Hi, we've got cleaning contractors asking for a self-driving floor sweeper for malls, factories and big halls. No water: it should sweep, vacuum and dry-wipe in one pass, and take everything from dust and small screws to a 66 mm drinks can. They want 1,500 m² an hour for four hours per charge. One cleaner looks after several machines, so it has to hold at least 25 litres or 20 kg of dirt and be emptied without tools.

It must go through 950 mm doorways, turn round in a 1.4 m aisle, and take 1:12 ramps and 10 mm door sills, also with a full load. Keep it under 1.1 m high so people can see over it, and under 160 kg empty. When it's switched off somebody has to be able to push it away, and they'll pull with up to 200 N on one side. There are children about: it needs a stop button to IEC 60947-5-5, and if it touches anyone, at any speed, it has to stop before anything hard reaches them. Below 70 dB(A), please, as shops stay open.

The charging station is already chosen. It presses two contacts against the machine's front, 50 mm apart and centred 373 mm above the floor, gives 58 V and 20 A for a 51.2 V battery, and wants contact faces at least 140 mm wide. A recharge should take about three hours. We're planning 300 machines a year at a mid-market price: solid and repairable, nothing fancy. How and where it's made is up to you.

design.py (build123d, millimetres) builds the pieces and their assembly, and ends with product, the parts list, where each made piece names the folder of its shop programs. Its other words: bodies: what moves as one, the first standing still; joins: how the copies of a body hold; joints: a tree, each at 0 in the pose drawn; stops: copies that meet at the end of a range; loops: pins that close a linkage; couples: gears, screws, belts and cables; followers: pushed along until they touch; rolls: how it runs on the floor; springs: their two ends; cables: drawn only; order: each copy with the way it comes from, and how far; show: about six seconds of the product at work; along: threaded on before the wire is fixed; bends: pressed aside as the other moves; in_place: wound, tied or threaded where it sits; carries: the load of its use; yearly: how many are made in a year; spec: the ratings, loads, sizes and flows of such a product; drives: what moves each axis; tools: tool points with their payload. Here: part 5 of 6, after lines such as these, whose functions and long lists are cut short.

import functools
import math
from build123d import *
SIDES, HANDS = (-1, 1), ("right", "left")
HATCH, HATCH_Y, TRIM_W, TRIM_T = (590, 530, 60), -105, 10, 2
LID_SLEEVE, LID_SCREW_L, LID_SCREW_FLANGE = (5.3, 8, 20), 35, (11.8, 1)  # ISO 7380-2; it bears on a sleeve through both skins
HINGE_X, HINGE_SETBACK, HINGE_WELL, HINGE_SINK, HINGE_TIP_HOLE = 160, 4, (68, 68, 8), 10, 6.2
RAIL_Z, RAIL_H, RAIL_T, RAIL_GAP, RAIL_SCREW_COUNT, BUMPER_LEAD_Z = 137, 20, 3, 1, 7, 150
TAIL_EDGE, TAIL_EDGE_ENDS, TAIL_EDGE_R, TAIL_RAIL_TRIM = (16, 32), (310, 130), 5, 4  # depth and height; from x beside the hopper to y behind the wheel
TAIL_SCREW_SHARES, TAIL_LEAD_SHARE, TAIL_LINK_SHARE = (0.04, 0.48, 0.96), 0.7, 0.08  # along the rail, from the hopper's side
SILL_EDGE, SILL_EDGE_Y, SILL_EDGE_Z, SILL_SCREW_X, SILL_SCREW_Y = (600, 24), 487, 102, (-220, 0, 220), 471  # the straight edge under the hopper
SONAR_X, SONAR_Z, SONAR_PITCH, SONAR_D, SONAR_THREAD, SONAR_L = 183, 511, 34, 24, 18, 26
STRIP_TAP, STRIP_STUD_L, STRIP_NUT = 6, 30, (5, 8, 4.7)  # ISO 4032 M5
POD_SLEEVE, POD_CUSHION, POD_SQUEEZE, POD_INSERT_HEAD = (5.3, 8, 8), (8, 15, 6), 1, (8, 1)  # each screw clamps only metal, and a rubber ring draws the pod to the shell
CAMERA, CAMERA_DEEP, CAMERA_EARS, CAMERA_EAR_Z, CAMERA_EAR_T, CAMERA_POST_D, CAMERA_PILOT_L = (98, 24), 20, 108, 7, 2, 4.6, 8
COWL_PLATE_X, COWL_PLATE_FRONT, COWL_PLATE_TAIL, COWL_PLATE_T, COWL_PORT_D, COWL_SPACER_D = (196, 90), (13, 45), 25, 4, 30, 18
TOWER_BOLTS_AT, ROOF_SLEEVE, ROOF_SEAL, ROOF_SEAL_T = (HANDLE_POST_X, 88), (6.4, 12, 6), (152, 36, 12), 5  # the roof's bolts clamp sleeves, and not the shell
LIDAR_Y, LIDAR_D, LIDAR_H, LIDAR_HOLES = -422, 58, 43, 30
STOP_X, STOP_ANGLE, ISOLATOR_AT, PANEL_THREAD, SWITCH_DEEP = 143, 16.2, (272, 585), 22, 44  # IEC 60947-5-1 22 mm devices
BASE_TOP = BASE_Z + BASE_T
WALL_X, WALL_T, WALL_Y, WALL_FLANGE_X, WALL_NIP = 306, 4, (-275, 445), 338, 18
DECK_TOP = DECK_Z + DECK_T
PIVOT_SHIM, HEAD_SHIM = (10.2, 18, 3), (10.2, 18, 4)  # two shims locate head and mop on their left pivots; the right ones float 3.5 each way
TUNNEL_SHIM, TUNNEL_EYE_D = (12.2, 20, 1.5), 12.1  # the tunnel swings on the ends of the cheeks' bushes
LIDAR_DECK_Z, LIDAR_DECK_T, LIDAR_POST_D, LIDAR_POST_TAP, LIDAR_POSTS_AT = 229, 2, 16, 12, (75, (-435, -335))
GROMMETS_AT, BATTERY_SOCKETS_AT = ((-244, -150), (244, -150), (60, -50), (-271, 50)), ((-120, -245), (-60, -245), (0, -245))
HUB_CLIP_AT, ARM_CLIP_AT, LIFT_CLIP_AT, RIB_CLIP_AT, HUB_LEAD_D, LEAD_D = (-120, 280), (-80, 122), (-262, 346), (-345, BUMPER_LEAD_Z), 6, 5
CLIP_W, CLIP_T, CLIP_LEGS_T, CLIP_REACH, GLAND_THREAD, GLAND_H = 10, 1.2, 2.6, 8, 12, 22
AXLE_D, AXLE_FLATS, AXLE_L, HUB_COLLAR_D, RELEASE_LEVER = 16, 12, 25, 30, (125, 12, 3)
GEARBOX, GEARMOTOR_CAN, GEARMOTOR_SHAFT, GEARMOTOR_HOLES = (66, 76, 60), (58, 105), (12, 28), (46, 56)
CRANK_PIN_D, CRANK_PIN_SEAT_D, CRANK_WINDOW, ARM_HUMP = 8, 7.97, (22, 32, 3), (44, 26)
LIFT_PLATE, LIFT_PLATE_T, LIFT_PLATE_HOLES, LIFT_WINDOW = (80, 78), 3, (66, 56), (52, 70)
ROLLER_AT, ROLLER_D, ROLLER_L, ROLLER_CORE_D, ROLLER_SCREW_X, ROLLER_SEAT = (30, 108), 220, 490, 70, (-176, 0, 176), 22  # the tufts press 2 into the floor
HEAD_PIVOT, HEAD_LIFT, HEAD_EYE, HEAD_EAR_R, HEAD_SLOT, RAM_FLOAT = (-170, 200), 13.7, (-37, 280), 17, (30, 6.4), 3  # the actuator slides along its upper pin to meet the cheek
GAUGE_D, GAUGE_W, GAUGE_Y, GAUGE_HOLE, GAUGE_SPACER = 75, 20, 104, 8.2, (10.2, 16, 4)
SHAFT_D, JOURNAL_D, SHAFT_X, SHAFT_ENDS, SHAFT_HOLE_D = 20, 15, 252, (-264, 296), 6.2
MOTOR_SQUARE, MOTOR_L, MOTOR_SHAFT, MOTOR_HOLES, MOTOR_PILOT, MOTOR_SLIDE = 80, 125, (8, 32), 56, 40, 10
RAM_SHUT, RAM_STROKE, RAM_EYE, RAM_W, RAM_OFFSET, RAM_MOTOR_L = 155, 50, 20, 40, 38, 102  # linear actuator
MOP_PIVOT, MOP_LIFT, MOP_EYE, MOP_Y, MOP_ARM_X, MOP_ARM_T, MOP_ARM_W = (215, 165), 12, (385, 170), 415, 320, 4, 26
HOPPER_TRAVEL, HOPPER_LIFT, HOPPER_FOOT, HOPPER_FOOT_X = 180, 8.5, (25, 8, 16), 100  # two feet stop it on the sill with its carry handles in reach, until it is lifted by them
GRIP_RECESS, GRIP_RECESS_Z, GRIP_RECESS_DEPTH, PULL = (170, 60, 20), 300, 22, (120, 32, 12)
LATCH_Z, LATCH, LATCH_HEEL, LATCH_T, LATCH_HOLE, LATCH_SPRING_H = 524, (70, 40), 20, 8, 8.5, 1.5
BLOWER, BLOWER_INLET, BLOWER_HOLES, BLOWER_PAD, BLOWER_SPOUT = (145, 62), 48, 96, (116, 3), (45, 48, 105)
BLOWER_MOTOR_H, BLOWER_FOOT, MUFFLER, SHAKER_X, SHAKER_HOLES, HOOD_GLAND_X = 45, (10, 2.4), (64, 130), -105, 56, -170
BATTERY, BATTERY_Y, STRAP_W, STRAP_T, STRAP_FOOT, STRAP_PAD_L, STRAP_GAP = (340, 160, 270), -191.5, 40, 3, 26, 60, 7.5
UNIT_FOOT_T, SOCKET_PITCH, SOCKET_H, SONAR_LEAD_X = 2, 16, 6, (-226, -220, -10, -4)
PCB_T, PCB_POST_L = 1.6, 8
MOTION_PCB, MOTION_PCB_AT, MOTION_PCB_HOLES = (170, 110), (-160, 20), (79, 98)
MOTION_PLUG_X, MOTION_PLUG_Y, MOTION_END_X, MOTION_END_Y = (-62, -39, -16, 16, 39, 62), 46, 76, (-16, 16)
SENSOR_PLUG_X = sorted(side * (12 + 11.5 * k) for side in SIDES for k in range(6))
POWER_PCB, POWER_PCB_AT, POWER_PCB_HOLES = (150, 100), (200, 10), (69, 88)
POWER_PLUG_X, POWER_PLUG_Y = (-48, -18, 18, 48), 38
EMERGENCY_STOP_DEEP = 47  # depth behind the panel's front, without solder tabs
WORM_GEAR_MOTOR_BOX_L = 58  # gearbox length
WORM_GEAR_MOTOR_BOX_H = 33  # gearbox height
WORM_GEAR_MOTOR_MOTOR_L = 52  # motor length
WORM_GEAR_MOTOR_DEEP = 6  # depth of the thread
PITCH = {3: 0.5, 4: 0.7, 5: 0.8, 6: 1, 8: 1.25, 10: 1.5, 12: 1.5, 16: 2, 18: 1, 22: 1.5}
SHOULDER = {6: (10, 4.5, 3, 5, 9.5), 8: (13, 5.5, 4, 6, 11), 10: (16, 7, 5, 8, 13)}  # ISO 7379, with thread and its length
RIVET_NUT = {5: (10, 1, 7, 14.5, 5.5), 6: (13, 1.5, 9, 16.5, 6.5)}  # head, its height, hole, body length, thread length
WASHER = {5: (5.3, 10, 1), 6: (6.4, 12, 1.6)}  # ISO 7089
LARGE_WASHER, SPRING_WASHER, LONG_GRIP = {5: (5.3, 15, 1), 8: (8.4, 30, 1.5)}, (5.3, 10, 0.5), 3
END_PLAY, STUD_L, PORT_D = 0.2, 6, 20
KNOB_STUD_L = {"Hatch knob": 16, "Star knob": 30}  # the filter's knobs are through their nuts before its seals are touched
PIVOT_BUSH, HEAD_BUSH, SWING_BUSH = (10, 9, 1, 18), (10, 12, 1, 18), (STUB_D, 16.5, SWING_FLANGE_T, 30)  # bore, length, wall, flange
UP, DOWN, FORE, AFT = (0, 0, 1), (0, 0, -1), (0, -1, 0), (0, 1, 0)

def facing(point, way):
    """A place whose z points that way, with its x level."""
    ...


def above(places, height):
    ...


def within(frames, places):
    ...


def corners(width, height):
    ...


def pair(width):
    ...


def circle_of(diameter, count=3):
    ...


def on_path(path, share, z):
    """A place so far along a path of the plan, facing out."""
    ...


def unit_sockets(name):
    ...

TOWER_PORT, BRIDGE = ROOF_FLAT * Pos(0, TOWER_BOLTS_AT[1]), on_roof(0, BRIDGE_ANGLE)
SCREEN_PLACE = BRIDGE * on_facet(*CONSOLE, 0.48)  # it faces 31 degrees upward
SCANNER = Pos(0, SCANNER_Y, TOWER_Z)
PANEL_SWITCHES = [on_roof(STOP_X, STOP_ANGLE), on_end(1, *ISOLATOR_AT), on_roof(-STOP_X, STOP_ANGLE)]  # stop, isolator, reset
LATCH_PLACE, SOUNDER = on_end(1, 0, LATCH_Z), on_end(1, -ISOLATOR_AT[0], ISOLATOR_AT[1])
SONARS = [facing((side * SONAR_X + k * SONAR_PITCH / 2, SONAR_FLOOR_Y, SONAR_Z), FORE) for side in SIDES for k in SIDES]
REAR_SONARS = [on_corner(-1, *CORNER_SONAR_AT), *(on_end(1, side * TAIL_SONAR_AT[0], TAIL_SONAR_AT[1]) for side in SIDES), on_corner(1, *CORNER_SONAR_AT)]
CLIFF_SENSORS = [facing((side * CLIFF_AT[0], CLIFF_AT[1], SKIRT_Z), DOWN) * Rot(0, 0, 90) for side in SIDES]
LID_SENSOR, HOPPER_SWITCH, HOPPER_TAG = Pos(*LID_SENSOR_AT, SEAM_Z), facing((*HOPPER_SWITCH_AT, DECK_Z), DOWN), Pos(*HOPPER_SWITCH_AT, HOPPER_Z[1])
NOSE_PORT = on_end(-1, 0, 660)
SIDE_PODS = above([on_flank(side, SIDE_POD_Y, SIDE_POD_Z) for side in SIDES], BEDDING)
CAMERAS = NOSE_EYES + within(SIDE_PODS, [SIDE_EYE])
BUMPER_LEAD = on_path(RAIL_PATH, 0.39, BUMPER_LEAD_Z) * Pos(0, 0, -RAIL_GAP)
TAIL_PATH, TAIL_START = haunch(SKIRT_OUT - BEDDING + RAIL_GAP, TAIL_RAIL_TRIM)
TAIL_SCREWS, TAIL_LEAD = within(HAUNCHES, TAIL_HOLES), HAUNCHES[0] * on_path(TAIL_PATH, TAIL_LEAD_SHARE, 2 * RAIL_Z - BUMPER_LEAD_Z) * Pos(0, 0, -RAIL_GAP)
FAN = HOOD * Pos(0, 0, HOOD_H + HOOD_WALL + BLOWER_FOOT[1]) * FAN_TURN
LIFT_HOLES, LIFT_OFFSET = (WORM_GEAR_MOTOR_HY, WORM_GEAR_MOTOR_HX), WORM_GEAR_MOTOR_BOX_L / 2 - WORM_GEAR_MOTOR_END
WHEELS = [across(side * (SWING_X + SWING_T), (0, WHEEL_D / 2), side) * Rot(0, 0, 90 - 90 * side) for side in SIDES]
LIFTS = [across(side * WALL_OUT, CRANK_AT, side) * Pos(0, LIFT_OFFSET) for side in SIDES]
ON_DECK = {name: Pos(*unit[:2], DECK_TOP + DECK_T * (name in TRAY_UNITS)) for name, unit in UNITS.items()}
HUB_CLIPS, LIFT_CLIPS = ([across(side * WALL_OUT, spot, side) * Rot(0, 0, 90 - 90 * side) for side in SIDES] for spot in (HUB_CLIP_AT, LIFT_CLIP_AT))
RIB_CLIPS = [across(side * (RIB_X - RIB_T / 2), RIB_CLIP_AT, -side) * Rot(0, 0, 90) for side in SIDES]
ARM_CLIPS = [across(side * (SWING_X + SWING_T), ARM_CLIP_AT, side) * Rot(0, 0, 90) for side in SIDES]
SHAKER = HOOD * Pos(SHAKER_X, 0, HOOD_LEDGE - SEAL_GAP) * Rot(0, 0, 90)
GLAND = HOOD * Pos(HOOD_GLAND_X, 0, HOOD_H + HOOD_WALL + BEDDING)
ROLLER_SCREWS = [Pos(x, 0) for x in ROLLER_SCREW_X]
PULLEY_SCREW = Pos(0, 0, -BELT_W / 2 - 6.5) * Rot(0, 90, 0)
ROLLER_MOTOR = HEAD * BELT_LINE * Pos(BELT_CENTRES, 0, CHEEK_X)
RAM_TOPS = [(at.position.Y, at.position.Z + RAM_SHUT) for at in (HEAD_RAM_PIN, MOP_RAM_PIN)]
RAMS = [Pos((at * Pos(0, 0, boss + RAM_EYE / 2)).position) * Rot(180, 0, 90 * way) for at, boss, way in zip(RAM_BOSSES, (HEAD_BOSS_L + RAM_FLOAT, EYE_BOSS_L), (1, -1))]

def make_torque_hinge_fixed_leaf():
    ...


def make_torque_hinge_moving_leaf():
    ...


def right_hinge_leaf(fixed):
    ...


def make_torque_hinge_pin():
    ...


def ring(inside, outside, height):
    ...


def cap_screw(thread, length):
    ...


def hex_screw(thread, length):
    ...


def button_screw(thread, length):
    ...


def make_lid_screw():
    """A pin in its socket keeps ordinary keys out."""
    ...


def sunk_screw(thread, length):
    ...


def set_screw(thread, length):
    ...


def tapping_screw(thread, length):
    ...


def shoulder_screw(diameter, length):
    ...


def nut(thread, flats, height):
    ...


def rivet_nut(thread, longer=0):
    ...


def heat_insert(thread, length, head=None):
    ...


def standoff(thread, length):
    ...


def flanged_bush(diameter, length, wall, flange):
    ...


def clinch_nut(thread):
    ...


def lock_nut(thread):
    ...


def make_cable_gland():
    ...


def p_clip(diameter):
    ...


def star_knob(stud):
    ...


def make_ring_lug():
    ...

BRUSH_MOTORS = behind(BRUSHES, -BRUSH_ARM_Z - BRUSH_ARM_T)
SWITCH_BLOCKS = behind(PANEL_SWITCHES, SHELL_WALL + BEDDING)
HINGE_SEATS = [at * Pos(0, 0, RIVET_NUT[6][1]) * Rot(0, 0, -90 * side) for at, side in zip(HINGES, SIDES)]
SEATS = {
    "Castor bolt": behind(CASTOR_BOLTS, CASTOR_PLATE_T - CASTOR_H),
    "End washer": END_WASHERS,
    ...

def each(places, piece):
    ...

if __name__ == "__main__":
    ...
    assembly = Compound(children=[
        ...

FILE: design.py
        HINGE_SEATS[0] * right_hinge_leaf(True),  # Right hinge fixed leaf-1
        HINGE_SEATS[0] * right_hinge_leaf(False),  # Right hinge moving leaf-1
        HINGE_SEATS[0] * make_torque_hinge_pin(),  # Right hinge pin-1
        HINGE_SEATS[1] * make_torque_hinge_fixed_leaf(),  # Left hinge fixed leaf-1
        HINGE_SEATS[1] * make_torque_hinge_moving_leaf(),  # Left hinge moving leaf-1
        HINGE_SEATS[1] * make_torque_hinge_pin(),  # Left hinge pin-1
        *each(SEATS["Castor bolt"], cap_screw(8, 16)),  # Castor bolt
        *each(SEATS["Swing screw"], button_screw(8, 16)),  # Swing screw
        *each(SEATS["Gearmotor screw"], button_screw(5, 12)),  # Gearmotor screw
        *each(SEATS["Hub set screw"], set_screw(5, 8)),  # Hub set screw
        *each(SEATS["Brush screw"], cap_screw(6, 16)),  # Brush screw
        *each(SEATS["Lift motor screw"], button_screw(4, 8)),  # Lift motor screw
        *each(SEATS["Lift plate screw"], button_screw(4, 8)),  # Lift plate screw
        *each(SEATS["Small set screw"], set_screw(4, 5)),  # Small set screw
        *each(SEATS["Pulley set screw"], set_screw(6, 12)),  # Pulley set screw
        *each(SEATS["Housing screw"], button_screw(4, 10)),  # Housing screw
        *each(SEATS["Motor screw"], button_screw(5, 12)),  # Motor screw
        *each(SEATS["Guard screw"], button_screw(4, 6)),  # Guard screw
        *each(SEATS["Roller screw"], cap_screw(6, 45)),  # Roller screw
        *each(SEATS["Skirt screw"], button_screw(4, 10)),  # Skirt screw
        *each(SEATS["Clip screw"], button_screw(4, 8)),  # Clip screw
        *each(SEATS["Strap screw"], cap_screw(5, 8)),  # Strap screw
        *each(SEATS["Deck screw"], cap_screw(4, 8)),  # Deck screw
        *each(SEATS["Tray screw"], cap_screw(6, 10)),  # Tray screw
        *each(SEATS["Unit screw"], cap_screw(3, 6)),  # Unit screw
        *each(SEATS["Board screw"], cap_screw(3, 6)),  # Board screw
        *each(SEATS["Shaker screw"], button_screw(5, 10)),  # Shaker screw
        *each(SEATS["Hood screw"], cap_screw(5, 12)),  # Hood screw
        *each(SEATS["Handle screw"], cap_screw(5, 12)),  # Handle screw
        *each(SEATS["Post screw"], button_screw(5, 12)),  # Post screw
        *each(SEATS["Lidar screw"], cap_screw(3, 8)),  # Lidar screw
        *each(SEATS["Body screw"], button_screw(5, 20)),  # Body screw
        *each(SEATS["Door screw"], button_screw(5, 20)),  # Door screw
        *each(SEATS["Hinge screw"], sunk_screw(6, 30)),  # Hinge screw
        *each(SEATS["Roof bolt"], cap_screw(6, 30)),  # Roof bolt
        *each(SEATS["Cowl bolt"], cap_screw(6, 40)),  # Cowl bolt
        *each(SEATS["Bridge screw"], button_screw(8, 20)),  # Bridge screw
        *each(SEATS["Rail screw"], button_screw(5, 20)),  # Rail screw
        *each(SEATS["Tail screw"], button_screw(5, 20)),  # Tail screw
        *each(SEATS["Sill screw"], button_screw(5, 8)),  # Sill screw
        *each(SEATS["Lid screw"], make_lid_screw()),  # Lid screw
        *each(SEATS["Camera screw"], tapping_screw(2.2, 9.5)),  # Camera screw
        *each(SEATS["Pod screw"], button_screw(5, 16)),  # Pod screw
        *each(SEATS["Scanner screw"], cap_screw(3, 8)),  # Scanner screw
        *each(SEATS["Screen screw"], button_screw(5, 20)),  # Screen screw
        *each(SEATS["Strip stud"], ring(0, 5, STRIP_STUD_L)),  # Strip stud
        *each(SEATS["Strip nut"], nut(*STRIP_NUT)),  # Strip nut
        *each(SEATS["Spring bolt"], hex_screw(8, 50)),  # Spring bolt
        *each(SEATS["Stay screw"], button_screw(6, 16)),  # Stay screw
        *each(SEATS["Flange screw"], cap_screw(6, 12)),  # Flange screw
        *each(SEATS["Carry screw"], cap_screw(6, 25)),  # Carry screw
        *each(SEATS["Cover screw"], cap_screw(3, 6)),  # Cover screw
        *each(SEATS["Gauge nut"], lock_nut(8)),  # Gauge nut
        *each(SEATS["Head nut"], lock_nut(5)),  # Head nut
        *each(SEATS["Wall nut"], clinch_nut(6)),  # Wall nut
        *each(SEATS["Hatch nut"], clinch_nut(6)),  # Hatch nut
        *each(SEATS["Stay washer"], ring(*WASHER[6])),  # Stay washer
        *each(SEATS["Head washer"], ring(*WASHER[5])),  # Head washer
        *each(SEATS["Axle nut"], nut(AXLE_D, 24, 14.8)),  # Axle nut
        *each(SEATS["Pod insert"], heat_insert(5, 8, POD_INSERT_HEAD)),  # Pod insert
        *each(SEATS["Scanner insert"], heat_insert(3, 4)),  # Scanner insert
        *each(SEATS["Mop nut"], lock_nut(5)),  # Mop nut
        *each(SEATS["Skirt nut"], clinch_nut(4)),  # Skirt nut
        *each(SEATS["Deck nut"], clinch_nut(6)),  # Deck nut
        *each(SEATS["Crank pin"], ring(0, CRANK_PIN_D, 20)),  # Crank pin
        *each(SEATS["Roof washer"], ring(*WASHER[6])),  # Roof washer
        *each(SEATS["Flange washer"], ring(*WASHER[6])),  # Flange washer
        *each(SEATS["Mop washer"], ring(*WASHER[5])),  # Mop washer
        *each(SEATS["Strip washer"], ring(*WASHER[5])),  # Strip washer
        *each(SEATS["Spring washer"], ring(*SPRING_WASHER)),  # Spring washer
        *each(SEATS["Cable gland"], make_cable_gland()),  # Cable gland
        *each(SEATS["Gland nut"], nut(GLAND_THREAD, 15, 2.8)),  # Gland nut
        *each(SEATS["Wave washer"], ring(8.4, 13, LATCH_SPRING_H)),  # Wave washer
        *each(SEATS["End washer"], ring(*LARGE_WASHER[8])),  # End washer
        *each(SEATS["Large washer"], ring(*LARGE_WASHER[5])),  # Large washer
        *each(SEATS["Brass washer"], ring(*LARGE_WASHER[5])),  # Brass washer
        *each(SEATS["Pod washer"], ring(*LARGE_WASHER[5])),  # Pod washer
        *each(SEATS["Pod cushion"], ring(*POD_CUSHION)),  # Pod cushion
        *each(SEATS["Pod sleeve"], ring(*POD_SLEEVE)),  # Pod sleeve
        *each(SEATS["Roof sleeve"], ring(*ROOF_SLEEVE)),  # Roof sleeve
        *each(SEATS["Lid sleeve"], ring(*LID_SLEEVE)),  # Lid sleeve
        *each(SEATS["Cowl spacer"], ring(WASHER[6][0], COWL_SPACER_D, HINGE_SINK)),  # Cowl spacer
        *each(SEATS["Pivot screw"], shoulder_screw(10, 10)),  # Pivot screw
        *each(SEATS["Long pivot screw"], shoulder_screw(10, 16)),  # Long pivot screw
        *each(SEATS["Pivot shim"], ring(*PIVOT_SHIM)),  # Pivot shim
        *each(SEATS["Head pivot screw"], shoulder_screw(10, 20)),  # Head pivot screw
        *each(SEATS["Head shim"], ring(*HEAD_SHIM)),  # Head shim
        *each(SEATS["Tunnel shim"], ring(*TUNNEL_SHIM)),  # Tunnel shim
        *each(SEATS["Gauge axle"], shoulder_screw(10, 30)),  # Gauge axle
        *each(SEATS["Gauge spacer"], ring(*GAUGE_SPACER)),  # Gauge spacer
        *each(SEATS["Long actuator pin"], shoulder_screw(6, 35)),  # Long actuator pin
        *each(SEATS["Actuator pin"], shoulder_screw(6, 30)),  # Actuator pin
        *each(SEATS["Head pin"], shoulder_screw(6, 25)),  # Head pin
        *each(SEATS["Mop pin"], shoulder_screw(6, 25)),  # Mop pin
        *each(SEATS["Latch screw"], shoulder_screw(8, 16)),  # Latch screw
        *each(SEATS["Swing bush"], flanged_bush(*SWING_BUSH)),  # Swing bush
        *each(SEATS["Pivot bush"], flanged_bush(*PIVOT_BUSH)),  # Pivot bush
        *each(SEATS["Head bush"], flanged_bush(*HEAD_BUSH)),  # Head bush
        *each(SEATS["Board post"], standoff(3, PCB_POST_L)),  # Board post
        *each(SEATS["Star knob"], star_knob(KNOB_STUD_L["Star knob"])),  # Star knob
        *each(SEATS["Hatch knob"], star_knob(KNOB_STUD_L["Hatch knob"])),  # Hatch knob
        *each(SEATS["Hub lead clip"], p_clip(HUB_LEAD_D)),  # Hub lead clip
        *each(SEATS["Lead clip"], p_clip(LEAD_D)),  # Lead clip
        *each(SEATS["Shell rivet nut"], rivet_nut(5)),  # Shell rivet nut
        *each(SEATS["Fascia rivet nut"], rivet_nut(5)),  # Fascia rivet nut
        *each(SEATS["Screen rivet nut"], rivet_nut(5)),  # Screen rivet nut
        *each(SEATS["Lid rivet nut"], rivet_nut(6)),  # Lid rivet nut
        *each(SEATS["Cowl rivet nut"], rivet_nut(6, LONG_GRIP)),  # Cowl rivet nut
        *each(SEATS["Roof rivet nut"], rivet_nut(6)),  # Roof rivet nut
        *each(SEATS["Hopper rivet nut"], rivet_nut(6)),  # Hopper rivet nut
        *each(SEATS["Sensor nut"], nut(SONAR_THREAD, 24, 4)),  # Sensor nut
        *each(SEATS["Ring lug"], make_ring_lug()),  # Ring lug
    ])


def copies(name, *numbers):
    """These copies of a piece, or all of a fastener's."""
    return [f"{name}-{k}" for k in numbers or range(1, len(SEATS[name]) + 1)]


def share(name, k):
    """The right (k = 1) or left (k = 2) half of a fastener's copies."""
    count = len(SEATS[name]) // 2
    return copies(name)[(k - 1) * count:k * count]


def same(k, *names):
    return [f"{name}-{k}" for name in names]


def axis_of(at):
    return tuple(Plane(at).z_dir)


def put(names, way, travel=120):
    return {"put": [names] if isinstance(names, str) else names, "from": way, "travel": travel}


def fit(*lists, travel=30):
    """Steps that bring these copies in along their own axes."""
    steps = {}
    for copy in sum(lists, []):
        name, k = copy.rsplit("-", 1)
        steps.setdefault((name, tuple(round(v, 5) + 0 for v in axis_of(SEATS[name][int(k) - 1]))), []).append(copy)
    return [put(names, way, travel) for (_, way), names in steps.items()]


def by_hatch(copy, at):
    """A step that brings a copy through the hatch to its seat inside the shell."""
    return {"put": [copy], "path": [Plane(at).z_dir * 30, Vector(-at.position.X, HATCH_Y - at.position.Y), Vector(UP) * 400]}


def group(name, first, *steps):
    return {"group": name, "steps": [{"put": [first]}, *steps]}


def threads(size, places, start, end, male=False):
    return [{"male": male, "d": size, "pitch": PITCH[size], "from": (at * Pos(0, 0, start)).position, "to": (at * Pos(0, 0, end)).position} for at in places]


def made(material, finish, *names):
    return {name: {"folder": name.lower().replace(" ", "_"), "material": material, "finish": finish} for name in names}


def bought(title, material, finish, grams, tapped_holes=(), **words):
    return {"bought": title, "material": material, "finish": finish, "grams": grams, **({"threads": tapped_holes} if tapped_holes else {}), **words}


def hinge(name, on, at, axis, span=None, **words):
    return {"name": name, "type": "hinge", "on": on, "moves": name, "at": at.position, "axis": axis, **({"range": span} if span else {}), **words}


def cable(diameter, colour, *points):
    """A lead through points with rounded corners; a point is the frame's unless it is given as (body, point)."""
    bodies, spots = zip(*[(p[0], Vector(p[1])) if isinstance(p, tuple) and len(p) == 2 else ("frame", Vector(p)) for p in points])
    runs = [b - a for a, b in zip(spots, spots[1:])]
    room = [run.length * (0.95 if k in (0, len(runs) - 1) else 0.48) for k, run in enumerate(runs)]
    through = [[bodies[0], spots[0], runs[0].normalized()]]
    for k in range(1, len(runs)):
        cut = min(room[k - 1], room[k], 7 * diameter)
        through += [[bodies[k], spots[k] + run.normalized() * way * cut, run.normalized()] for run, way in ((runs[k - 1], -1), (runs[k], 1))]
    return {"d": diameter, "finish": f"{colour} plastic", "through": through + [[bodies[-1], spots[-1], runs[-1].normalized()]]}


def along(at, *heights):
    return [place.position for height in heights for place in above([at], height)]


def socket(name, k, level):
    """The way down from a level into a unit's socket."""
    spot = (ON_DECK[name] * unit_sockets(name)[k] * Pos(0, 0, SOCKET_H)).position
    return [Vector(spot.X, spot.Y, level), spot]


def plug(board, x, y, level):
    return [Vector(board[0] + x, board[1] + y, z) for z in (level, DECK_TOP + PCB_POST_L + PCB_T)]


def motor_plug(k, level):
    return plug(MOTION_PCB_AT, MOTION_PLUG_X[k], -MOTION_PLUG_Y, level)


def sensor_plug(k, level):
    return plug(MOTION_PCB_AT, SENSOR_PLUG_X[k], MOTION_PLUG_Y, level)


def motion_end(side, k, level):
    return plug(MOTION_PCB_AT, side * MOTION_END_X, MOTION_END_Y[k], level)


def power_plug(row, k, level):
    return plug(POWER_PCB_AT, POWER_PLUG_X[k], row * POWER_PLUG_Y, level)


def riser(k, *levels, shift=0):
    """The way up from a socket of the battery, or through a grommet of the upper deck."""
    x, y = (BATTERY_SOCKETS_AT + GROMMETS_AT)[k]
    return [Vector(x, y + shift, z) for z in levels]


def clipped(clip, diameter, *lengths):
    """The straight way through a P-clip."""
    return [(clip * Pos(0, length, diameter / 2 + CLIP_T)).position for length in lengths]


def moving(body, points):
    return [(body, point) for point in points]


def harness():
    pack, outside, shaker_end = BASE_TOP + BATTERY[2] + 12, WALL_FLANGE_X + 9, (SHAKER * Pos(0, 36, 26)).position
    nose_ways = [clipped(clip, LEAD_D, -48 * side, 60 * side) for clip, side in zip(RIB_CLIPS, SIDES)]
    fan_top, lidar_z = FAN * Pos(0, 0, BLOWER[1] + BLOWER_MOTOR_H), LIDAR_DECK_Z + LIDAR_DECK_T
    ram_glands, link = [at * Pos(-RAM_OFFSET, 0, RAM_EYE / 2 + 4) for at in RAMS], (on_path(TAIL_PATH, TAIL_LINK_SHARE, 0) * Pos(0, 0, RAIL_T)).position
    leads = [
        cable(9, "orange", *riser(2, pack, 665), (275, -90, 665), *along(SWITCH_BLOCKS[1] * Pos(-12, 0), 190, SWITCH_DEEP)),
        cable(9, "orange", *along(SWITCH_BLOCKS[1] * Pos(12, 0), SWITCH_DEEP, 190), *power_plug(1, 1, 620)),
        cable(9, "orange", *power_plug(1, 0, 615)[::-1], *socket("Contactor", 2, 615)),
        cable(9, "orange", *socket("Contactor", 1, 610)[::-1], *socket("Second contactor", 1, 610)),
        cable(9, "orange", *socket("Second contactor", 2, 615)[::-1], *power_plug(-1, 0, 615)),
        cable(7, "red", *power_plug(1, 3, 585)[::-1], *socket("Converter", 1, 585)),
        cable(5, "red", *power_plug(1, 2, 575)[::-1], (190, 115, 575), *socket("Logic converter", 2, 575)),
        cable(8, "red", *power_plug(-1, 1, 595)[::-1], *socket("Wheel drive", 3, 595)),
        cable(7, "red", *power_plug(-1, 2, 630)[::-1], *riser(5, 630, 460, shift=-2), (-30, -55, 460), (-30, -60, 400), *moving("head", along(ROLLER_MOTOR, -MOTOR_L))),
        cable(6, "red", *power_plug(-1, 3, 735)[::-1], *along(fan_top * Pos(-30, -30), 28, 0)),
        cable(5, "red", *socket("Logic converter", 1, 645)[::-1], *socket("Computer", 10, 645)),
        cable(4, "red", *socket("Logic converter", 0, 565)[::-1], *socket("Safety relay", 7, 565)),
        cable(7, "red", *socket("Converter", 0, 595)[::-1], (-45, 100, 595), *motion_end(1, 0, 595)),
        cable(4, "yellow", *socket("Safety relay", 6, 610)[::-1], *socket("Contactor", 0, 610)),
        cable(4, "yellow", *socket("Safety relay", 5, 620)[::-1], *socket("Second contactor", 0, 620)),
        cable(4, "yellow", *socket("Safety relay", 4, 655)[::-1], *socket("Wheel drive", 1, 655)),
        cable(4, "yellow", *along(HOPPER_SWITCH, -SONAR_L, -55), *socket("Safety relay", 9, 555)),
        cable(5, "yellow", *along(PANEL_SWITCHES[0], -EMERGENCY_STOP_DEEP, -75), (90, 240, 690), *socket("Safety relay", 2, 690)),
        cable(4, "yellow", *along(SWITCH_BLOCKS[2], SWITCH_DEEP, 70), *socket("Safety relay", 1, 690)),
        cable(LEAD_D, "yellow", *along(BUMPER_LEAD, 0, -70), *nose_ways[1], nose_ways[1][1] + Vector(0, 0, 555), *socket("Safety relay", 0, 705)),
        cable(4, "grey", *socket("Safety relay", 3, 635)[::-1], *socket("Computer", 8, 635)),
        cable(4, "grey", *riser(1, pack, 600), *socket("Computer", 9, 600)),
        cable(4, "grey", *socket("Computer", 11, 595)[::-1], *socket("Wheel drive", 0, 595)),
        cable(4, "grey", *socket("Computer", 0, 595)[::-1], *motion_end(-1, 0, 595)),
        cable(3, "grey", *motion_end(-1, 1, 730)[::-1], *along(fan_top * Pos(-30, 30), 20, 0)),
        cable(3, "grey", *along(fan_top * Pos(-42, -12), 0, 20), *riser(5, 725, 460, shift=4), (-30, -45, 460), (-30, -50, 410),
              *moving("head", along(ROLLER_MOTOR * Pos(8, -12), -MOTOR_L))),
        cable(LEAD_D, "black", *motion_end(1, 1, 665)[::-1], *along(GLAND, 57, 14, shaker_end.Z - GLAND.position.Z), shaker_end),
        cable(4, "black", *moving("head actuator", along(ram_glands[0], 0, -20)), *riser(6, 474, 560), *motor_plug(0, 560)),
        cable(4, "black", *moving("mop actuator", along(ram_glands[1], 0, -20)), (outside, 330, 400), (outside, 330, 560), (outside - 25, 90, 560), (300, -60, 560),
              (0, -70, 560), *motor_plug(5, 560)),
        cable(LEAD_D, "blue", (0, LIDAR_Y, lidar_z), (0, LIDAR_Y, 170), *nose_ways[0], nose_ways[0][1] + Vector(0, 0, 475), *socket("Computer", 7, 625)),
        cable(LEAD_D, "blue", *along(SCANNER, 0, -30), *along(TOWER_PORT, 50, -50), *socket("Computer", 5, 735)),
        cable(LEAD_D, "blue", *along(SCREEN_PLACE, RIVET_NUT[5][1], -30), *along(BRIDGE, 45, -48), (-70, 335, 732), *socket("Computer", 4, 715)),
        cable(3, "blue", *along(CAMERAS[0] * Pos(4, -8), -CAMERA_DEEP), *along(NOSE_PORT * Pos(4, 5), 2, -70), *socket("Computer", 3, 690)),
        cable(3, "blue", *along(CAMERAS[1] * Pos(-4, 8), -CAMERA_DEEP), *along(NOSE_PORT * Pos(-4, -2), 6, -70), *socket("Computer", 2, 680)),
        cable(4, "grey", *along(LID_SENSOR, -SONAR_L, -170), *sensor_plug(0, 580)),
        *[cable(1.5, colour, *(spot + Vector(side * 1.25, 0, 0) for spot in (*along(SOUNDER, -SWITCH_DEEP, -230), *sensor_plug(3, 590)))) for side, colour in zip(SIDES, ("black", "red"))],
        cable(4, "yellow", *along(TAIL_LEAD, 0, -42), (TAIL_LEAD * Pos(0, 0, -42)).position + Vector(0, 0, 425), (-250, 205, 575), (-80, 205, 575), *socket("Safety relay", 8, 575))]
    for k, at in enumerate(SONARS):
        leads.append(cable(3, "grey", *along(at, -SONAR_L, -80), (SONAR_LEAD_X[k], -100, 670), *sensor_plug(4 + k, 670 + 5 * k)))
    for lug, colour, shift in zip(SEATS["Ring lug"], ("black", "red"), (3, -3)):
        crimp = [(lug * Pos(0, *spot)).position for spot in ((17, 3), (38, 3), (38, 130 + 6 * shift))]
        leads.append(cable(4.5, colour, *crimp, (crimp[2].X, crimp[2].Y, 520 + 3 * shift), *riser(0, 520 + 3 * shift, pack, shift=shift)))
    for k, (side, hand) in enumerate(zip(SIDES, HANDS)):
        collar = [(WHEELS[k] * Pos(-reach, 0, HUB_LEAD_D / 2 + CLIP_T)).position for reach in (HUB_COLLAR_D / 2, 32)]
        on_arm = collar + clipped(ARM_CLIPS[k], HUB_LEAD_D, -20 * side, 40 * side)
        can = along(BRUSH_MOTORS[k] * Pos(0, -125, -GEARBOX[2] / 2), -GEARMOTOR_CAN[0] / 2, -100)
        lift = along(LIFTS[k] * facing((0, WORM_GEAR_MOTOR_BOX_L / 2 + WORM_GEAR_MOTOR_MOTOR_L, LIFT_PLATE_T + WORM_GEAR_MOTOR_BOX_H / 2), AFT), 2.4, 22)
        corner, cliff = along(REAR_SONARS[3 * k], -SONAR_L, -SONAR_L - 14), along(CLIFF_SENSORS[k], -SONAR_L, -120)
        leads += [
            cable(HUB_LEAD_D, "black", *moving(f"{hand} swing arm", on_arm), (side * (outside + 4), HUB_CLIP_AT[0] - 15, 205), *clipped(HUB_CLIPS[k], HUB_LEAD_D, -35 * side, 45 * side),
                  (side * outside, -120, 420), (side * outside, -140, 580), (side * 240, -195, 580), (side * 40 + 130, -195, 580), *socket("Wheel drive", 2 + 2 * k, 580)),
            cable(5, "black", *moving(f"{hand} brush arm", can), *riser(3 + k, 400, 608), *motor_plug(2 + k, 608)),
            cable(LEAD_D, "black", *lift, *clipped(LIFT_CLIPS[k], LEAD_D, -20 * side, 20 * side), *[(side * outside, LIFT_CLIP_AT[0], z) for z in (430, 620)],
                  *motor_plug(1 + 3 * k, 620)),
            cable(3, "blue", *along(CAMERAS[2 + k], -CAMERA_DEEP), *along(SIDE_PODS[k], -5, -60), *socket("Computer", 1 + 5 * k, 695)),
            cable(3, "grey", *cliff, (side * 362, 375, 300), (side * 362, 375, 545), (side * 340, 195, 640), *sensor_plug(1 + 9 * k, 640)),
            cable(3, "grey", *corner, (side * 350, 410, 420), (side * 350, 410, 545), (side * 330, 205, 650), *sensor_plug(2 + 9 * k, 650)),
            cable(3, "grey", *along(REAR_SONARS[1 + k], -SONAR_L, -SONAR_L - 16), (side * 236, 435, 560), (side * 236, 280, 560), (side * 215, 205, 660), *sensor_plug(8 + k, 660)),
            cable(3, "yellow", *[(side * link.X, link.Y, z) for z in (RAIL_Z - TAIL_EDGE[1] / 2, SILL_EDGE_Z)], (side * SILL_EDGE[0] / 2, SILL_EDGE_Y + 4, SILL_EDGE_Z))]
    return leads


HUB_MOTOR = "hub servo motor 8 inch, 48 V 300 W, 15 N m, side lead, with encoder and spring brake with release lever"
CASTOR = "swivel castor, top plate 104 x 104, 75 x 48 polyurethane, 150 kg"
BRUSH_MOTOR = "worm gear motor 24 V 60 W, 25:1, 120 rpm, 3 N m, shaft 12 mm"
LIFT_MOTOR = "worm gear motor 24 V 10 rpm, 3.5 N m, 58 x 40, shaft 8 mm"
SIDE_BRUSH = "sweeper side brush 305, nylon tufts in a PP disc"
BLDC = "brushless motor 80 mm, 48 V 250 W, 3000 rpm, Hall sensors, built-in RS485 driver"
ACTUATOR = "electric linear actuator 24 V, 750 N, 10 mm/s, stroke 50, with end switches"
FAN_UNIT = "brushless vacuum motor with 145 mm blower, 48 V 200 W, built-in RS485 driver"
STOP = "emergency stop button 22 mm, 40 mm head, twist release, 2 NC"
ISOLATOR = "battery isolator switch 22 mm, 2-pole, 60 V 63 A"
CONTACTOR = "DC contactor 60 V 80 A, coil 24 V, with mirror contact and terminal covers"
RESET = "push button 22 mm, 1 NO"
BUZZER = "flashing amber buzzer 22 mm, 24 V 20 mA, 80 dB"
X, PAIR = (1, 0, 0), (1, 2)
HEAD_DOWN, MOP_DOWN = (round(math.dist(top, eye) - RAM_SHUT, 1) for top, eye in zip(RAM_TOPS, (HEAD_EYE, MOP_EYE)))
UNSCREWED = 360 * LID_SCREW_L / PITCH[5]
UNIT_SIDES = list(zip(PAIR, SIDES, HANDS))
WALLS, CHEEKS, TUNNEL_SIDES = ("Right wall-1", "Left wall-1"), ("Idle cheek-1", "Drive cheek-1"), copies("Tunnel side", *PAIR)
WALL_TABS = [copies("Tab", 2 * k - 1, 2 * k) for k in PAIR]
RAM_HANGERS, ARMS = ("Head boss-1", "Actuator boss-1"), ("Right brush arm-1", "Left brush arm-1")
ON_WALLS = [[*WALL_TABS[k - 1], f"Tab-{k + 6}", f"Pivot post-{k + 2}", RAM_HANGERS[k - 1], *same(k, "Pivot post", "Mop boss", "Swing boss", "Hopper runner")] for k in PAIR]
ON_BASE = copies("Pivot block", *PAIR) + copies("Tab", 5, 6)

product = {
    "name": "Autonomous commercial floor sweeping robot",
    "yearly": 300,
    "pieces": {
        **made("HDPE", "#f1f0f5 plastic", "Main shell", "Lid", "Fascia", "Handle bridge", "Tower"),
        **made("HDPE", "#55585e plastic", "Hopper"),
        **made("ABS", "#f1f0f5 plastic", "Nose pod", "Side pod"),
        **made("ABS", "#8b8d93 plastic", "Side door", "Filter hood"),
        **made("ABS V0", "#f1f0f5 plastic", "Contact carrier"),
        **made("ABS V0", "#8b8d93 plastic", "Power cover"),
        **made("copper", "copper", "Charging strip"),
        **made("steel S355MC", "black paint", "Base plate", "Left wall", "Right wall", "Bulkhead", "Castor pad", "Nose rib"),
        **made("mild steel S235", "black paint", "Tab", "Pivot post", "Mop boss", "Swing boss",
               "Actuator boss", "Pivot block", "Hopper runner", "Lidar deck", "Swing arm", "Swing sleeve", "Left brush arm", "Right brush arm", "Tunnel", "Chute", "Drive cheek",
               "Idle cheek", "Belt guard", "Mop arm", "Mop holder", "Long clamp", "Side clamp", "Torsion tube", "Head boss", "Spring plate", "Tunnel side", "Sill rail"),
        **made("mild steel S235", "zinc steel", "Upper deck", "Lift plate", "Lift crank", "Battery strap", "Control tray", "Cowl plate", "Shaker frame",
               "Spring bridge", "Left stay", "Right stay"),
        **made("free-cutting steel 11SMnPb30", "zinc steel", "Brush hub"),
        **made("steel C45", "zinc steel", "Roller shaft"),
        **made("aluminium 6061-T6", "aluminium", "Lidar post", "Handle post", "Bearing housing", "Bumper rail", "Tail rail", "Filter retainer", "Roller hatch"),
        **made("spring steel", "blackened steel", "Wheel spring"),
        **made("acetal (POM)", "black plastic", "Spring seat", "Hopper latch"),
        **made("rubber EPDM", "black rubber", "Long skirt", "Side skirt", "Front flap", "Blower pad"),
        **made("foam", "black foam", "Top seal", "Filter seal", "Exhaust seal", "Roof seal", "Strap pad"),
        **made("FR4", "green plastic", "Motion board", "Power board"),
        "Hub stator": bought(HUB_MOTOR, "steel", "steel", 1900, threads(AXLE_D, [Pos()], -4, -AXLE_L, True)),
        "Hub rotor": bought(HUB_MOTOR, "aluminium", "#3a3d42 paint", 1500),
        "Tyre": bought(HUB_MOTOR, "rubber", "black rubber", 800),
        "Castor plate": bought(CASTOR, "steel", "#55585e paint", 480),
        "Castor fork": bought(CASTOR, "steel", "#55585e paint", 480),
        "Castor wheel": bought(CASTOR, "polyurethane", "black plastic", 260),
        "Gauge wheel": bought("polyurethane wheel 75 x 20, plain bore 10, 60 kg", "polyurethane", "black plastic", 70),
        "Brush motor": bought(BRUSH_MOTOR, "aluminium and steel", "black paint", 1500, threads(5, corners(*GEARMOTOR_HOLES), 0, -10)),
        "Brush motor shaft": bought(BRUSH_MOTOR, "steel", "steel", 90),
        "Brush disc": bought(SIDE_BRUSH, "PP", "black plastic", 280),
        "Bristles": bought(SIDE_BRUSH, "nylon bristles", "#12a89d plastic", 260),
        "Lift gearbox": bought(LIFT_MOTOR, "zinc alloy", "zinc alloy", 230, threads(4, within([Pos(-LIFT_OFFSET, 0)], corners(*LIFT_HOLES[::-1])), 0, -WORM_GEAR_MOTOR_DEEP)),
        "Lift motor": bought(LIFT_MOTOR, "nickel steel", "nickel", 160),
        "Lift motor tags": bought(LIFT_MOTOR, "brass", "brass", 0.2),
        "Lift motor shaft": bought(LIFT_MOTOR, "steel", "steel", 20),
        "Tapped roller half": bought("sweeper roller half shell 220 x 490, nylon tufts, with M6 inserts", "PP", "black plastic", 900, threads(6, ROLLER_SCREWS, SHAFT_D / 2, ROLLER_CORE_D / 2)),
        "Plain roller half": bought("sweeper roller half shell 220 x 490, nylon tufts", "PP", "black plastic", 880),
        "Roller motor": bought(BLDC, "aluminium and steel", "dark grey paint", 1900, threads(5, corners(MOTOR_HOLES, MOTOR_HOLES), 0, -10)),
        "Roller motor shaft": bought(BLDC, "steel", "steel", 90),
        "Motor pulley": bought("toothed pulley 16-5M-15, bore 8, one set screw", "aluminium", "aluminium", 25, threads(4, [PULLEY_SCREW], 4, 8.5)),
        "Roller pulley": bought("toothed pulley 60-5M-15, bore 15, keyway, one set screw", "aluminium", "aluminium", 390, threads(6, [PULLEY_SCREW], 9.8, 25)),
        "Belt": bought("timing belt round-tooth 5 mm, 15 wide, endless, 750 long, 150 teeth", "rubber", "black rubber", 38, flexible=True),
        "Key": bought("parallel key DIN 6885 A 5 x 5 x 22", "steel", "steel", 4),
        "Bearing inner ring": {"bought": "BEARING 6002"},  # 6002-2RS C3, sealed on both sides
        "Bearing outer ring": {"bought": "BEARING 6002"},
        "Bearing spring": bought("wave spring washer for ball bearings 26.5 x 31.5, 40 N at 2 high, 3.5 free", "spring steel", "blackened steel", 1),
        "Actuator": bought(ACTUATOR, "aluminium and zinc", "aluminium", 670),
        "Actuator rod": bought(ACTUATOR, "stainless steel", "chrome", 217),
        "Mop pad": bought("microfibre dust mop pad 720 x 96, with self-adhesive hook tape", "felt", "grey fabric", 160),
        "Hopper handle": bought("bow handle 120, with M5 brass inserts", "PA6", "black plastic", 25, threads(5, pair(PULL[0]), 0, 10)),

        "Carry handle": bought("bridge handle 120, counterbored for M6", "PA6", "black plastic", 35),
        "Hopper foot": bought("rigid foot 25 x 8, M6x16 stud", "PA6", "black plastic", 8, threads(6, [Pos()], 0, -HOPPER_FOOT[2], True)),
        "Filter": bought("pleated polyester panel filter 420 x 160 x 40, class M, rigid frame", "polyester", "white plastic", 450),
        "Blower": bought(FAN_UNIT, "aluminium", "aluminium", 1400, threads(5, circle_of(BLOWER_HOLES), -BLOWER_FOOT[1], 10)),
        "Impeller": bought(FAN_UNIT, "aluminium", "aluminium", 130),
        "Muffler": bought("foam-lined angled blower silencer, cuff 45 with hose clip, outlet flange 80", "ABS", "black plastic", 160),
        "Shaker": bought("vibration motor 24 V 15 W, sealed", "aluminium", "aluminium", 320, threads(5, pair(SHAKER_HOLES), 0, 10)),
        "Battery": bought("LiFePO4 battery 51.2 V 50 Ah with BMS protection, thermistors, 60 A fuse and switched charge port", "steel case", "#27496d paint", 24000),
        "Computer": bought("fanless navigation computer 24 V 40 W with IMU, Wi-Fi and 4G", "aluminium", "dark grey paint", 1400),
        "Wheel drive": bought("two-channel BLDC controller 48 V, 2 x 15 A, CAN, with brake outputs, safe torque off and safe direction inputs", "aluminium", "black paint", 450),
        "Converter": bought("DC-DC converter 48 V to 24 V 360 W", "aluminium", "aluminium", 700),
        "Logic converter": bought("DC-DC converter 48 V to 24 V 100 W", "aluminium", "aluminium", 180),
        "Contactor": bought(CONTACTOR, "PA6", "black plastic", 300),
        "Second contactor": bought(f"{CONTACTOR}, and a 47 ohm precharge resistor across its terminals", "PA6", "black plastic", 320),
        "Safety relay": bought("programmable two-channel safety relay 24 V, outputs 2 A, with two safety edge, reset and feedback inputs and CAN", "PA6", "yellow plastic", 260),
        "Depth camera": bought("stereo depth camera, USB 5 V 2 W", "aluminium", "black plastic", 75),
        "Ultrasonic head": bought("ultrasonic sensor M18, 5 V", "PBT", "black plastic", 14, threads(SONAR_THREAD, [Pos()], 0, -SONAR_L, True)),
        "Cliff sensor": bought("time-of-flight distance sensor M18, 5 V, range 300 mm", "PBT", "black plastic", 14, threads(SONAR_THREAD, [Pos()], 0, -SONAR_L, True)),
        "Sounder": bought(BUZZER, "PC", "orange plastic", 20, threads(PANEL_THREAD, [Pos()], 0, -16, True)),
        "Sounder nut": bought(BUZZER, "PA6", "black plastic", 3, threads(PANEL_THREAD, [Pos()], 0, 6)),
        "Interlock sensor": bought("diffuse photoelectric sensor M18, 5 V, range set to 20 mm", "PBT", "black plastic", 14, threads(SONAR_THREAD, [Pos()], 0, -SONAR_L, True)),
        "Hopper switch": bought("coded RFID safety switch M18, 24 V, two channels, range 15 mm", "PBT", "yellow plastic", 20, threads(SONAR_THREAD, [Pos()], 0, -SONAR_L, True)),
        "Hopper tag": bought("coded RFID tag M18", "PBT", "yellow plastic", 10, threads(SONAR_THREAD, [Pos()], 0, -SONAR_L, True)),
        "Lidar": bought("2D lidar, 25 m, 24 V 3 W", "PC", "#26272b plastic", 170, threads(3, corners(LIDAR_HOLES, LIDAR_HOLES), 0, 8)),
        "Scanner": bought("360 degree mapping lidar, 24 V 3 W", "PC", "black plastic", 140),
        "Touchscreen": bought("touchscreen 6 inch, 24 V 5 W", "PC", "black plastic", 280),
        "Stop collar": bought(STOP, "PA6", "yellow plastic", 14, threads(PANEL_THREAD, [Pos()], -13, -0.5, True)),
        "Stop button": bought(STOP, "PA6", "red plastic", 14),
        "Stop nut": bought(STOP, "PA6", "grey plastic", 4, threads(PANEL_THREAD, [Pos()], -8, -2)),
        "Stop contacts": bought(STOP, "PA6", "grey plastic", 28),
        "Isolator knob": bought(ISOLATOR, "PA6", "black plastic", 35, threads(PANEL_THREAD, [Pos()], 0, -16, True)),
        "Isolator switch": bought(ISOLATOR, "PA6", "black plastic", 90, threads(PANEL_THREAD, [Pos()], 0, 14)),
        "Reset button": bought(RESET, "PA6", "blue plastic", 15, threads(PANEL_THREAD, [Pos()], 0, -16, True)),
        "Reset contacts": bought(RESET, "PA6", "grey plastic", 20, threads(PANEL_THREAD, [Pos()], 0, 14)),
        **{f"{hand.title()} hinge {part}": bought(f"torque hinge 60 x 60, {hand}, 5 N m, for M6", *facts) for hand in HANDS for part, facts in {
            "fixed leaf": ("zinc die-cast", "white paint", 101), "moving leaf": ("zinc die-cast", "white paint", 83), "pin": ("stainless steel 303", "stainless steel", 23)}.items()},
        "Bumper": bought("safety bumper 36 x 41, skinned foam with switching chamber and 8k2 end resistor, 25 overtravel", "foam", "#363a42 plastic", 330),
        "Tail edge": bought("safety edge 32 x 16, 420 long, skinned foam with switching chamber, 7 overtravel, plug at each end", "foam", "#363a42 plastic", 60),
        "Sill edge": bought("safety edge 24 x 16, 600 long, skinned foam with switching chamber, 7 overtravel, plug at each end", "foam", "#363a42 plastic", 70),
        "Pod cushion": bought("rubber washer 8 x 15 x 6, EPDM 60 Shore A", "rubber EPDM", "black rubber", 0.9),
        "Lid seal": bought("clip-on edge seal with 4.5 mm soft foam lip, EPDM, for 4 mm walls, 2140 long", "foam", "black foam", 160),
        "Mouth seal": bought("clip-on edge seal with 18 mm flared lip, EPDM, for 4 mm walls, 1120 long", "rubber EPDM", "black rubber", 110, flexible=True),
        "Grommet": bought("rubber grommet for a 20 mm hole, 20 x 15, 3 mm panel", "rubber", "black rubber", 2, flexible=True),
        "Pivot bush": bought("flanged plain bush 10 x 12 x 9, flange 18, plastic", "filled pa6 with solid lubricant", "dark grey plastic", 0.66),
        "Head bush": bought("flanged plain bush 10 x 12 x 12, flange 18, plastic", "filled pa6 with solid lubricant", "dark grey plastic", 0.8),
        "Swing bush": bought("flanged plain bush 20 x 23 x 16.5, flange 30, plastic", "filled pa6 with solid lubricant", "dark grey plastic", 3.06),
        "Sensor nut": bought("panel nut M18 x 1", "PA6", "black plastic", 1, threads(SONAR_THREAD, [Pos()], 0, 4)),
        "Gland nut": bought("gland lock nut M12 x 1.5, brass", "brass", "nickel", 2, threads(GLAND_THREAD, [Pos()], 0, 2.8)),
        "End washer": bought("large or penny washer M8, 30 x 1.5, zinc steel", "zinc steel", "zinc steel", 8),
        **{name: bought("large or penny washer ISO7093 M5, 15 x 1, zinc steel", "zinc steel", "zinc steel", 1.2) for name in ("Large washer", "Pod washer")},
        "Brass washer": bought("large washer ISO7093 M5, 15 x 1, brass", "brass", "brass", 1.3),
        "Wave washer": bought("multi-turn wave spring washer 8.4 x 13, 30 N at 1.5 high, 3 free", "stainless spring steel 301", "stainless steel", 0.4),
        "Strip stud": bought("threaded stud DIN 976 M5 x 30, brass", "brass", "brass", 4, threads(5, [Pos()], 0, STRIP_STUD_L, True)),
        "Strip nut": bought("hexagon nut M5, brass", "brass", "brass", 1.4, threads(5, [Pos()], 0, STRIP_NUT[2])),
        "Lid screw": bought("flanged button head security screw M5 x 35, pin hexagon, A2, head painted white", "stainless steel", "#f1f0f5 paint", 6, threads(5, [Pos()], 0, -LID_SCREW_L, True)),
        "Pod insert": bought("headed heat-set insert M5 x 8, head 8 x 1, brass", "brass", "brass", 0.85, threads(5, [Pos()], POD_INSERT_HEAD[1], -8)),
        **{name: bought(f"round spacer {inside} x {outside} x {length}, plain, stainless", "stainless steel", "stainless steel", grams)
           for name, (inside, outside, length), grams in (("Pod sleeve", POD_SLEEVE, 1.8), ("Roof sleeve", ROOF_SLEEVE, 3.8), ("Lid sleeve", LID_SLEEVE, 4.5))},
        "Cowl spacer": bought("aluminium round spacer M6 x 10, plain, outside 18", "aluminium", "aluminium", 6),
        "Gauge spacer": bought("nylon round spacer M10 x 4, plain, outside 16", "PA6", "black plastic", 0.5),
        **{name: bought(f"nylon spacer washer {inside} x {outside} x {height}", "PA6", "black plastic", grams)
           for name, (inside, outside, height), grams in (("Pivot shim", PIVOT_SHIM, 0.6), ("Head shim", HEAD_SHIM, 0.8), ("Tunnel shim", TUNNEL_SHIM, 0.33))},
        **{name: bought(f"nylon P-clip {d} mm, 10 wide, M4, black", "PA6", "black plastic", 0.7) for name, d in (("Hub lead clip", HUB_LEAD_D), ("Lead clip", LEAD_D))},
        "Ring lug": bought("ring terminal M5, 4 mm2", "copper", "tin", 1.5),
        **{name: bought(f"star knob 25, M6x{stud} stud, DIN 6336", "PA6", "black plastic", 7 + stud / 5, threads(6, [Pos()], 0, -stud, True)) for name, stud in KNOB_STUD_L.items()},
        "Board post": bought(f"hexagon standoff M3 x {PCB_POST_L}, male-female, brass", "brass", "brass", 2,
                             threads(3, [Pos()], 0, -STUD_L, True) + threads(3, [Pos()], PCB_POST_L, PCB_POST_L - STUD_L)),
        **{name: bought(f"shoulder screw {d} x {length}, M{SHOULDER[d][3]}, ISO 7379, 12.9", "alloy steel 12.9", "blackened steel", grams, threads(SHOULDER[d][3], [Pos()], 0, -SHOULDER[d][4], True))
           for name, d, length, grams in (("Pivot screw", 10, 10, 21), ("Long pivot screw", 10, 16, 25), ("Head pivot screw", 10, 20, 27), ("Gauge axle", 10, 30, 33), ("Actuator pin", 6, 30, 10),
                                          ("Long actuator pin", 6, 35, 11), ("Head pin", 6, 25, 9), ("Mop pin", 6, 25, 9), ("Latch screw", 8, 16, 14))},
        **{name: bought(f"blind rivet nut M{d}, flat head, sheet {3 + longer}-{5.5 + longer}, steel", "zinc steel", "zinc steel", d - 2,
                        threads(d, [Pos(0, 0, -longer)], RIVET_NUT[d][4] - RIVET_NUT[d][3], -RIVET_NUT[d][3]))
           for name, d, longer in (("Shell rivet nut", 5, 0), ("Fascia rivet nut", 5, 0), ("Screen rivet nut", 5, 0), ("Lid rivet nut", 6, 0), ("Roof rivet nut", 6, 0),
                                   ("Hopper rivet nut", 6, 0), ("Cowl rivet nut", 6, LONG_GRIP))},
        "Castor bolt": {"bought": "ISO4762 M8x16"},
        "Swing screw": {"bought": "ISO7380 M8x16"},
        "Gearmotor screw": {"bought": "ISO7380 M5x12"},
        "Hub set screw": {"bought": "ISO4026 M5x8"},
        "Brush screw": {"bought": "ISO4762 M6x16"},
        "Lift motor screw": {"bought": "ISO7380 M4x8"},
        "Lift plate screw": {"bought": "ISO7380 M4x8"},
        "Small set screw": {"bought": "ISO4026 M4x5"},
        "Pulley set screw": {"bought": "ISO4026 M6x12"},
        "Housing screw": {"bought": "ISO7380 M4x10"},
        "Motor screw": {"bought": "ISO7380 M5x12"},
        "Guard screw": {"bought": "ISO7380 M4x6"},
        "Roller screw": {"bought": "ISO4762 M6x45"},
        "Skirt screw": {"bought": "ISO7380 M4x10"},
        "Clip screw": {"bought": "ISO7380 M4x8"},
        "Strap screw": {"bought": "ISO4762 M5x8"},
        "Deck screw": {"bought": "ISO4762 M4x8"},
        "Tray screw": {"bought": "ISO4762 M6x10"},
        "Unit screw": {"bought": "ISO4762 M3x6"},
        "Board screw": {"bought": "ISO4762 M3x6"},
        "Shaker screw": {"bought": "ISO7380 M5x10"},
        "Hood screw": {"bought": "ISO4762 M5x12"},
        "Handle screw": {"bought": "ISO4762 M5x12"},
        "Post screw": {"bought": "ISO7380 M5x12"},
        "Lidar screw": {"bought": "ISO4762 M3x8"},
        "Body screw": {"bought": "ISO7380 M5x20"},
        "Door screw": {"bought": "ISO7380 M5x20"},
        "Hinge screw": {"bought": "ISO10642 M6x30"},
        "Roof bolt": {"bought": "ISO4762 M6x30"},
        "Cowl bolt": {"bought": "ISO4762 M6x40"},
        "Bridge screw": {"bought": "ISO7380 M8x20"},
        "Rail screw": {"bought": "ISO7380 M5x20"},
        "Camera screw": {"bought": "TAPPING 2.2x9.5"},
        "Pod screw": {"bought": "ISO7380 M5x16"},
        "Scanner screw": {"bought": "ISO4762 M3x8"},
        "Screen screw": {"bought": "ISO7380 M5x20"},
        "Tail screw": {"bought": "ISO7380 M5x20"},
        "Sill screw": {"bought": "ISO7380 M5x8"},
        "Spring bolt": {"bought": "ISO4017 M8x50"},
        "Stay screw": {"bought": "ISO7380 M6x16"},
        "Flange screw": {"bought": "ISO4762 M6x12"},
        "Carry screw": {"bought": "ISO4762 M6x25"},
        "Cover screw": {"bought": "ISO4762 M3x6"},
        "Gauge nut": {"bought": "ISO7040 M8"},
        "Head nut": {"bought": "ISO7040 M5"},
        "Wall nut": {"bought": "CLINCH M6"},
        "Hatch nut": {"bought": "CLINCH M6"},
        "Stay washer": {"bought": "ISO7089 M6"},
        "Head washer": {"bought": "ISO7089 M5"},
        "Axle nut": {"bought": "ISO4032 M16"},
        "Scanner insert": {"bought": "INSERT M3x4"},
        "Mop nut": {"bought": "ISO7040 M5"},
        "Skirt nut": {"bought": "CLINCH M4"},
        "Deck nut": {"bought": "CLINCH M6"},
        "Crank pin": {"bought": "ISO2338 8x20"},
        "Roof washer": {"bought": "ISO7089 M6"},
        "Flange washer": {"bought": "ISO7089 M6"},
        "Mop washer": {"bought": "ISO7089 M5"},
        "Strip washer": {"bought": "ISO7089 M5"},
        "Spring washer": {"bought": "DIN137 M5"},
        "Cable gland": {"bought": "GLAND M12"}},
    "bodies": {
        "frame": ["Base plate-1"],
        **{f"castor {k}": [f"Castor fork-{k}"] for k in (1, 2, 3)},
        **{f"castor wheel {k}": [f"Castor wheel-{k}"] for k in (1, 2, 3)},
        **{f"{hand} {body}": members for k, _, hand in UNIT_SIDES for body, members in {
            "swing arm": same(k, "Swing arm", "Swing sleeve", "Spring plate", "Spring seat", "Hub stator", "Axle nut") + share("Swing bush", k) + [f"Hub lead clip-{k + 2}", f"Clip screw-{k + 6}"],
            "wheel": same(k, "Hub rotor", "Tyre"),
            "brush arm": [ARMS[k - 1], f"Brush motor-{k}"] + share("Gearmotor screw", k) + copies("Pivot bush", 2 * k - 1, 2 * k),
            "brush": same(k, "Brush motor shaft", "Brush hub", "Hub set screw", "Brush disc", "Bristles") + share("Brush screw", k),
            "brush lift": same(k, "Lift motor shaft", "Lift crank", "Crank pin", "Small set screw")}.items()},
        "head": [*same(1, "Drive cheek", "Idle cheek", "Torsion tube", "Roller motor", "Belt", "Belt guard", "Bearing spring", "Head pin", "Head washer", "Head nut"),
                 *copies("Head bush"), *copies("Tunnel shim"), *copies("Bearing housing", *PAIR), *copies("Bearing outer ring", *PAIR), *copies("Housing screw"), *copies("Motor screw"), *copies("Guard screw")],
        "tunnel": ["Tunnel-1", "Chute-1", *TUNNEL_SIDES,
                   *(copy for name in ("Long skirt", "Side skirt", "Long clamp", "Side clamp", "Skirt screw", "Skirt nut", "Front flap", "Roller hatch", "Hatch nut", "Hatch knob",
                                       "Gauge spacer", "Gauge axle", "Gauge nut") for copy in copies(name))],
        "roller": same(1, "Roller shaft", "Key", "Roller pulley", "Pulley set screw") + copies("Bearing inner ring", *PAIR) + same(1, "Tapped roller half", "Plain roller half") + copies("Roller screw"),
        "roller motor": ["Roller motor shaft-1", "Motor pulley-1", "Small set screw-3"],
        **{f"{hand} gauge wheel": [f"Gauge wheel-{k}"] for k, _, hand in UNIT_SIDES},
        "head actuator": ["Actuator-1"],
        "head lift": ["Actuator rod-1"],
        "mop": [*same(1, "Mop holder", "Mop pad", "Mop pin", "Mop washer", "Mop nut"), *copies("Mop arm", *PAIR), *copies("Pivot bush", 5, 6)],
        "mop actuator": ["Actuator-2"],
        "mop lift": ["Actuator rod-2"],
        "impeller": ["Impeller-1"],
        "lid": ["Lid-1", "Right hinge moving leaf-1", "Left hinge moving leaf-1", *copies("Lid rivet nut"), *copies("Lid sleeve"), *share("Hinge screw", 2)],
        **{f"{hand} lid screw": [f"Lid screw-{k}"] for k, _, hand in UNIT_SIDES},
        "hopper": ["Hopper-1", "Hopper handle-1", "Mouth seal-1", "Hopper tag-1", "Sensor nut-2", *copies("Handle screw"), *copies("Large washer", 4, 5),
                   *copies("Hopper rivet nut"), *copies("Carry handle"), *copies("Carry screw"), *copies("Hopper foot")],
        "latch": ["Hopper latch-1"],
        "stop button": ["Stop button-1"]},
    "joins": [  # the welds are MAG fillets, the bulkhead's on its front; screws in metal threads also get a medium threadlocker
        *[[copy, "Base plate-1", "weld"] for copy in (*WALLS, "Bulkhead-1", *ON_BASE, *copies("Castor pad", 1, 2, 3))],
        *[[copy, wall, "weld"] for wall, parts in zip(WALLS, ON_WALLS) for copy in (*parts, "Bulkhead-1")],
        *[[copy, f"Swing arm-{k}", "weld"] for k in PAIR for copy in same(k, "Swing sleeve", "Spring plate")],
        *[[sheet, plate, "weld"] for sheet in same(1, "Tunnel", "Chute") for plate in TUNNEL_SIDES],
        *[["Torsion tube-1", plate, "weld"] for plate in CHEEKS],
        ["Chute-1", "Tunnel-1", "weld"],
        *[[rib, plate, "weld"] for rib in copies("Nose rib", *PAIR) for plate in ("Base plate-1", "Bulkhead-1")],
        *[[copy, "Mop holder-1", "weld"] for copy in copies("Mop arm", *PAIR)],
        *[[bush, f"Swing sleeve-{k}", "press"] for k in PAIR for bush in share("Swing bush", k)],
        *[[bush, arm, "press"] for bush, arm in zip(copies("Pivot bush"), [*(arm for arm in ARMS for _ in SIDES), *copies("Mop arm", *PAIR)])],
        *[[bush, plate, "press"] for bush, plate in zip(copies("Head bush"), CHEEKS)],
        *[[copy, host, "press"] for name, host in (("Roof sleeve", "Main shell-1"), ("Lid sleeve", "Lid-1")) for copy in copies(name)],
        *[[stud, f"Charging strip-{k}", "solder"] for k in PAIR for stud in share("Strip stud", k)],
        *[[*same(k, "Crank pin", "Lift crank"), "press"] for k in PAIR],
        *[[copy, wall, "press"] for k, wall in zip(PAIR, WALLS) for copy in share("Wall nut", k)],
        *[[copy, "Roller shaft-1", "press"] for copy in copies("Bearing inner ring", *PAIR)],
        *[[copy, host, "crimp"] for host, nuts in (
            ("Main shell-1", copies("Shell rivet nut")), ("Cowl plate-1", copies("Cowl rivet nut")), ("Lid-1", copies("Lid rivet nut")), ("Fascia-1", copies("Fascia rivet nut")),
            ("Handle bridge-1", copies("Roof rivet nut", 1, 2, 3, 4) + copies("Screen rivet nut")), ("Tower-1", copies("Roof rivet nut", 5, 6)),
            ("Hopper-1", copies("Hopper rivet nut"))) for copy in nuts],
        *[[copy, ("Nose pod-1", "Side pod-1", "Side pod-2")[k // 4], "press"] for k, copy in enumerate(copies("Pod insert"))],  # knurled, and melted in
        *[[copy, "Tower-1", "press"] for copy in copies("Scanner insert")],  # knurled, and melted in
        *[[copy, sheet, "press"] for sheet, nuts in (("Upper deck-1", copies("Deck nut")), ("Tunnel-1", share("Skirt nut", 1)), ("Chute-1", share("Skirt nut", 2) + copies("Hatch nut"))) for copy in nuts],
        ["Muffler-1", "Blower-1", "clamp"],
        ["Bumper-1", "Bumper rail-1", "glue"],
        *[[*same(k, "Tail edge", "Tail rail"), "glue"] for k in PAIR],
        ["Sill edge-1", "Sill rail-1", "glue"],
        ["Lid seal-1", "Main shell-1", "clamp"],
        ["Mouth seal-1", "Hopper-1", "clamp"],
        ["Top seal-1", "Filter retainer-1", "glue"],
        ["Filter seal-1", "Filter retainer-1", "glue"],
        ["Exhaust seal-1", "Muffler-1", "glue"],
        ["Shaker frame-1", "Filter seal-2", "glue"],
        ["Filter seal-2", "Filter hood-1", "glue"],
        *[[copy, "Battery strap-1", "glue"] for copy in copies("Strap pad", *PAIR)],
        ["Mop pad-1", "Mop holder-1", "glue"]],  # only its hook tape is stuck on, and the pad peels off for washing
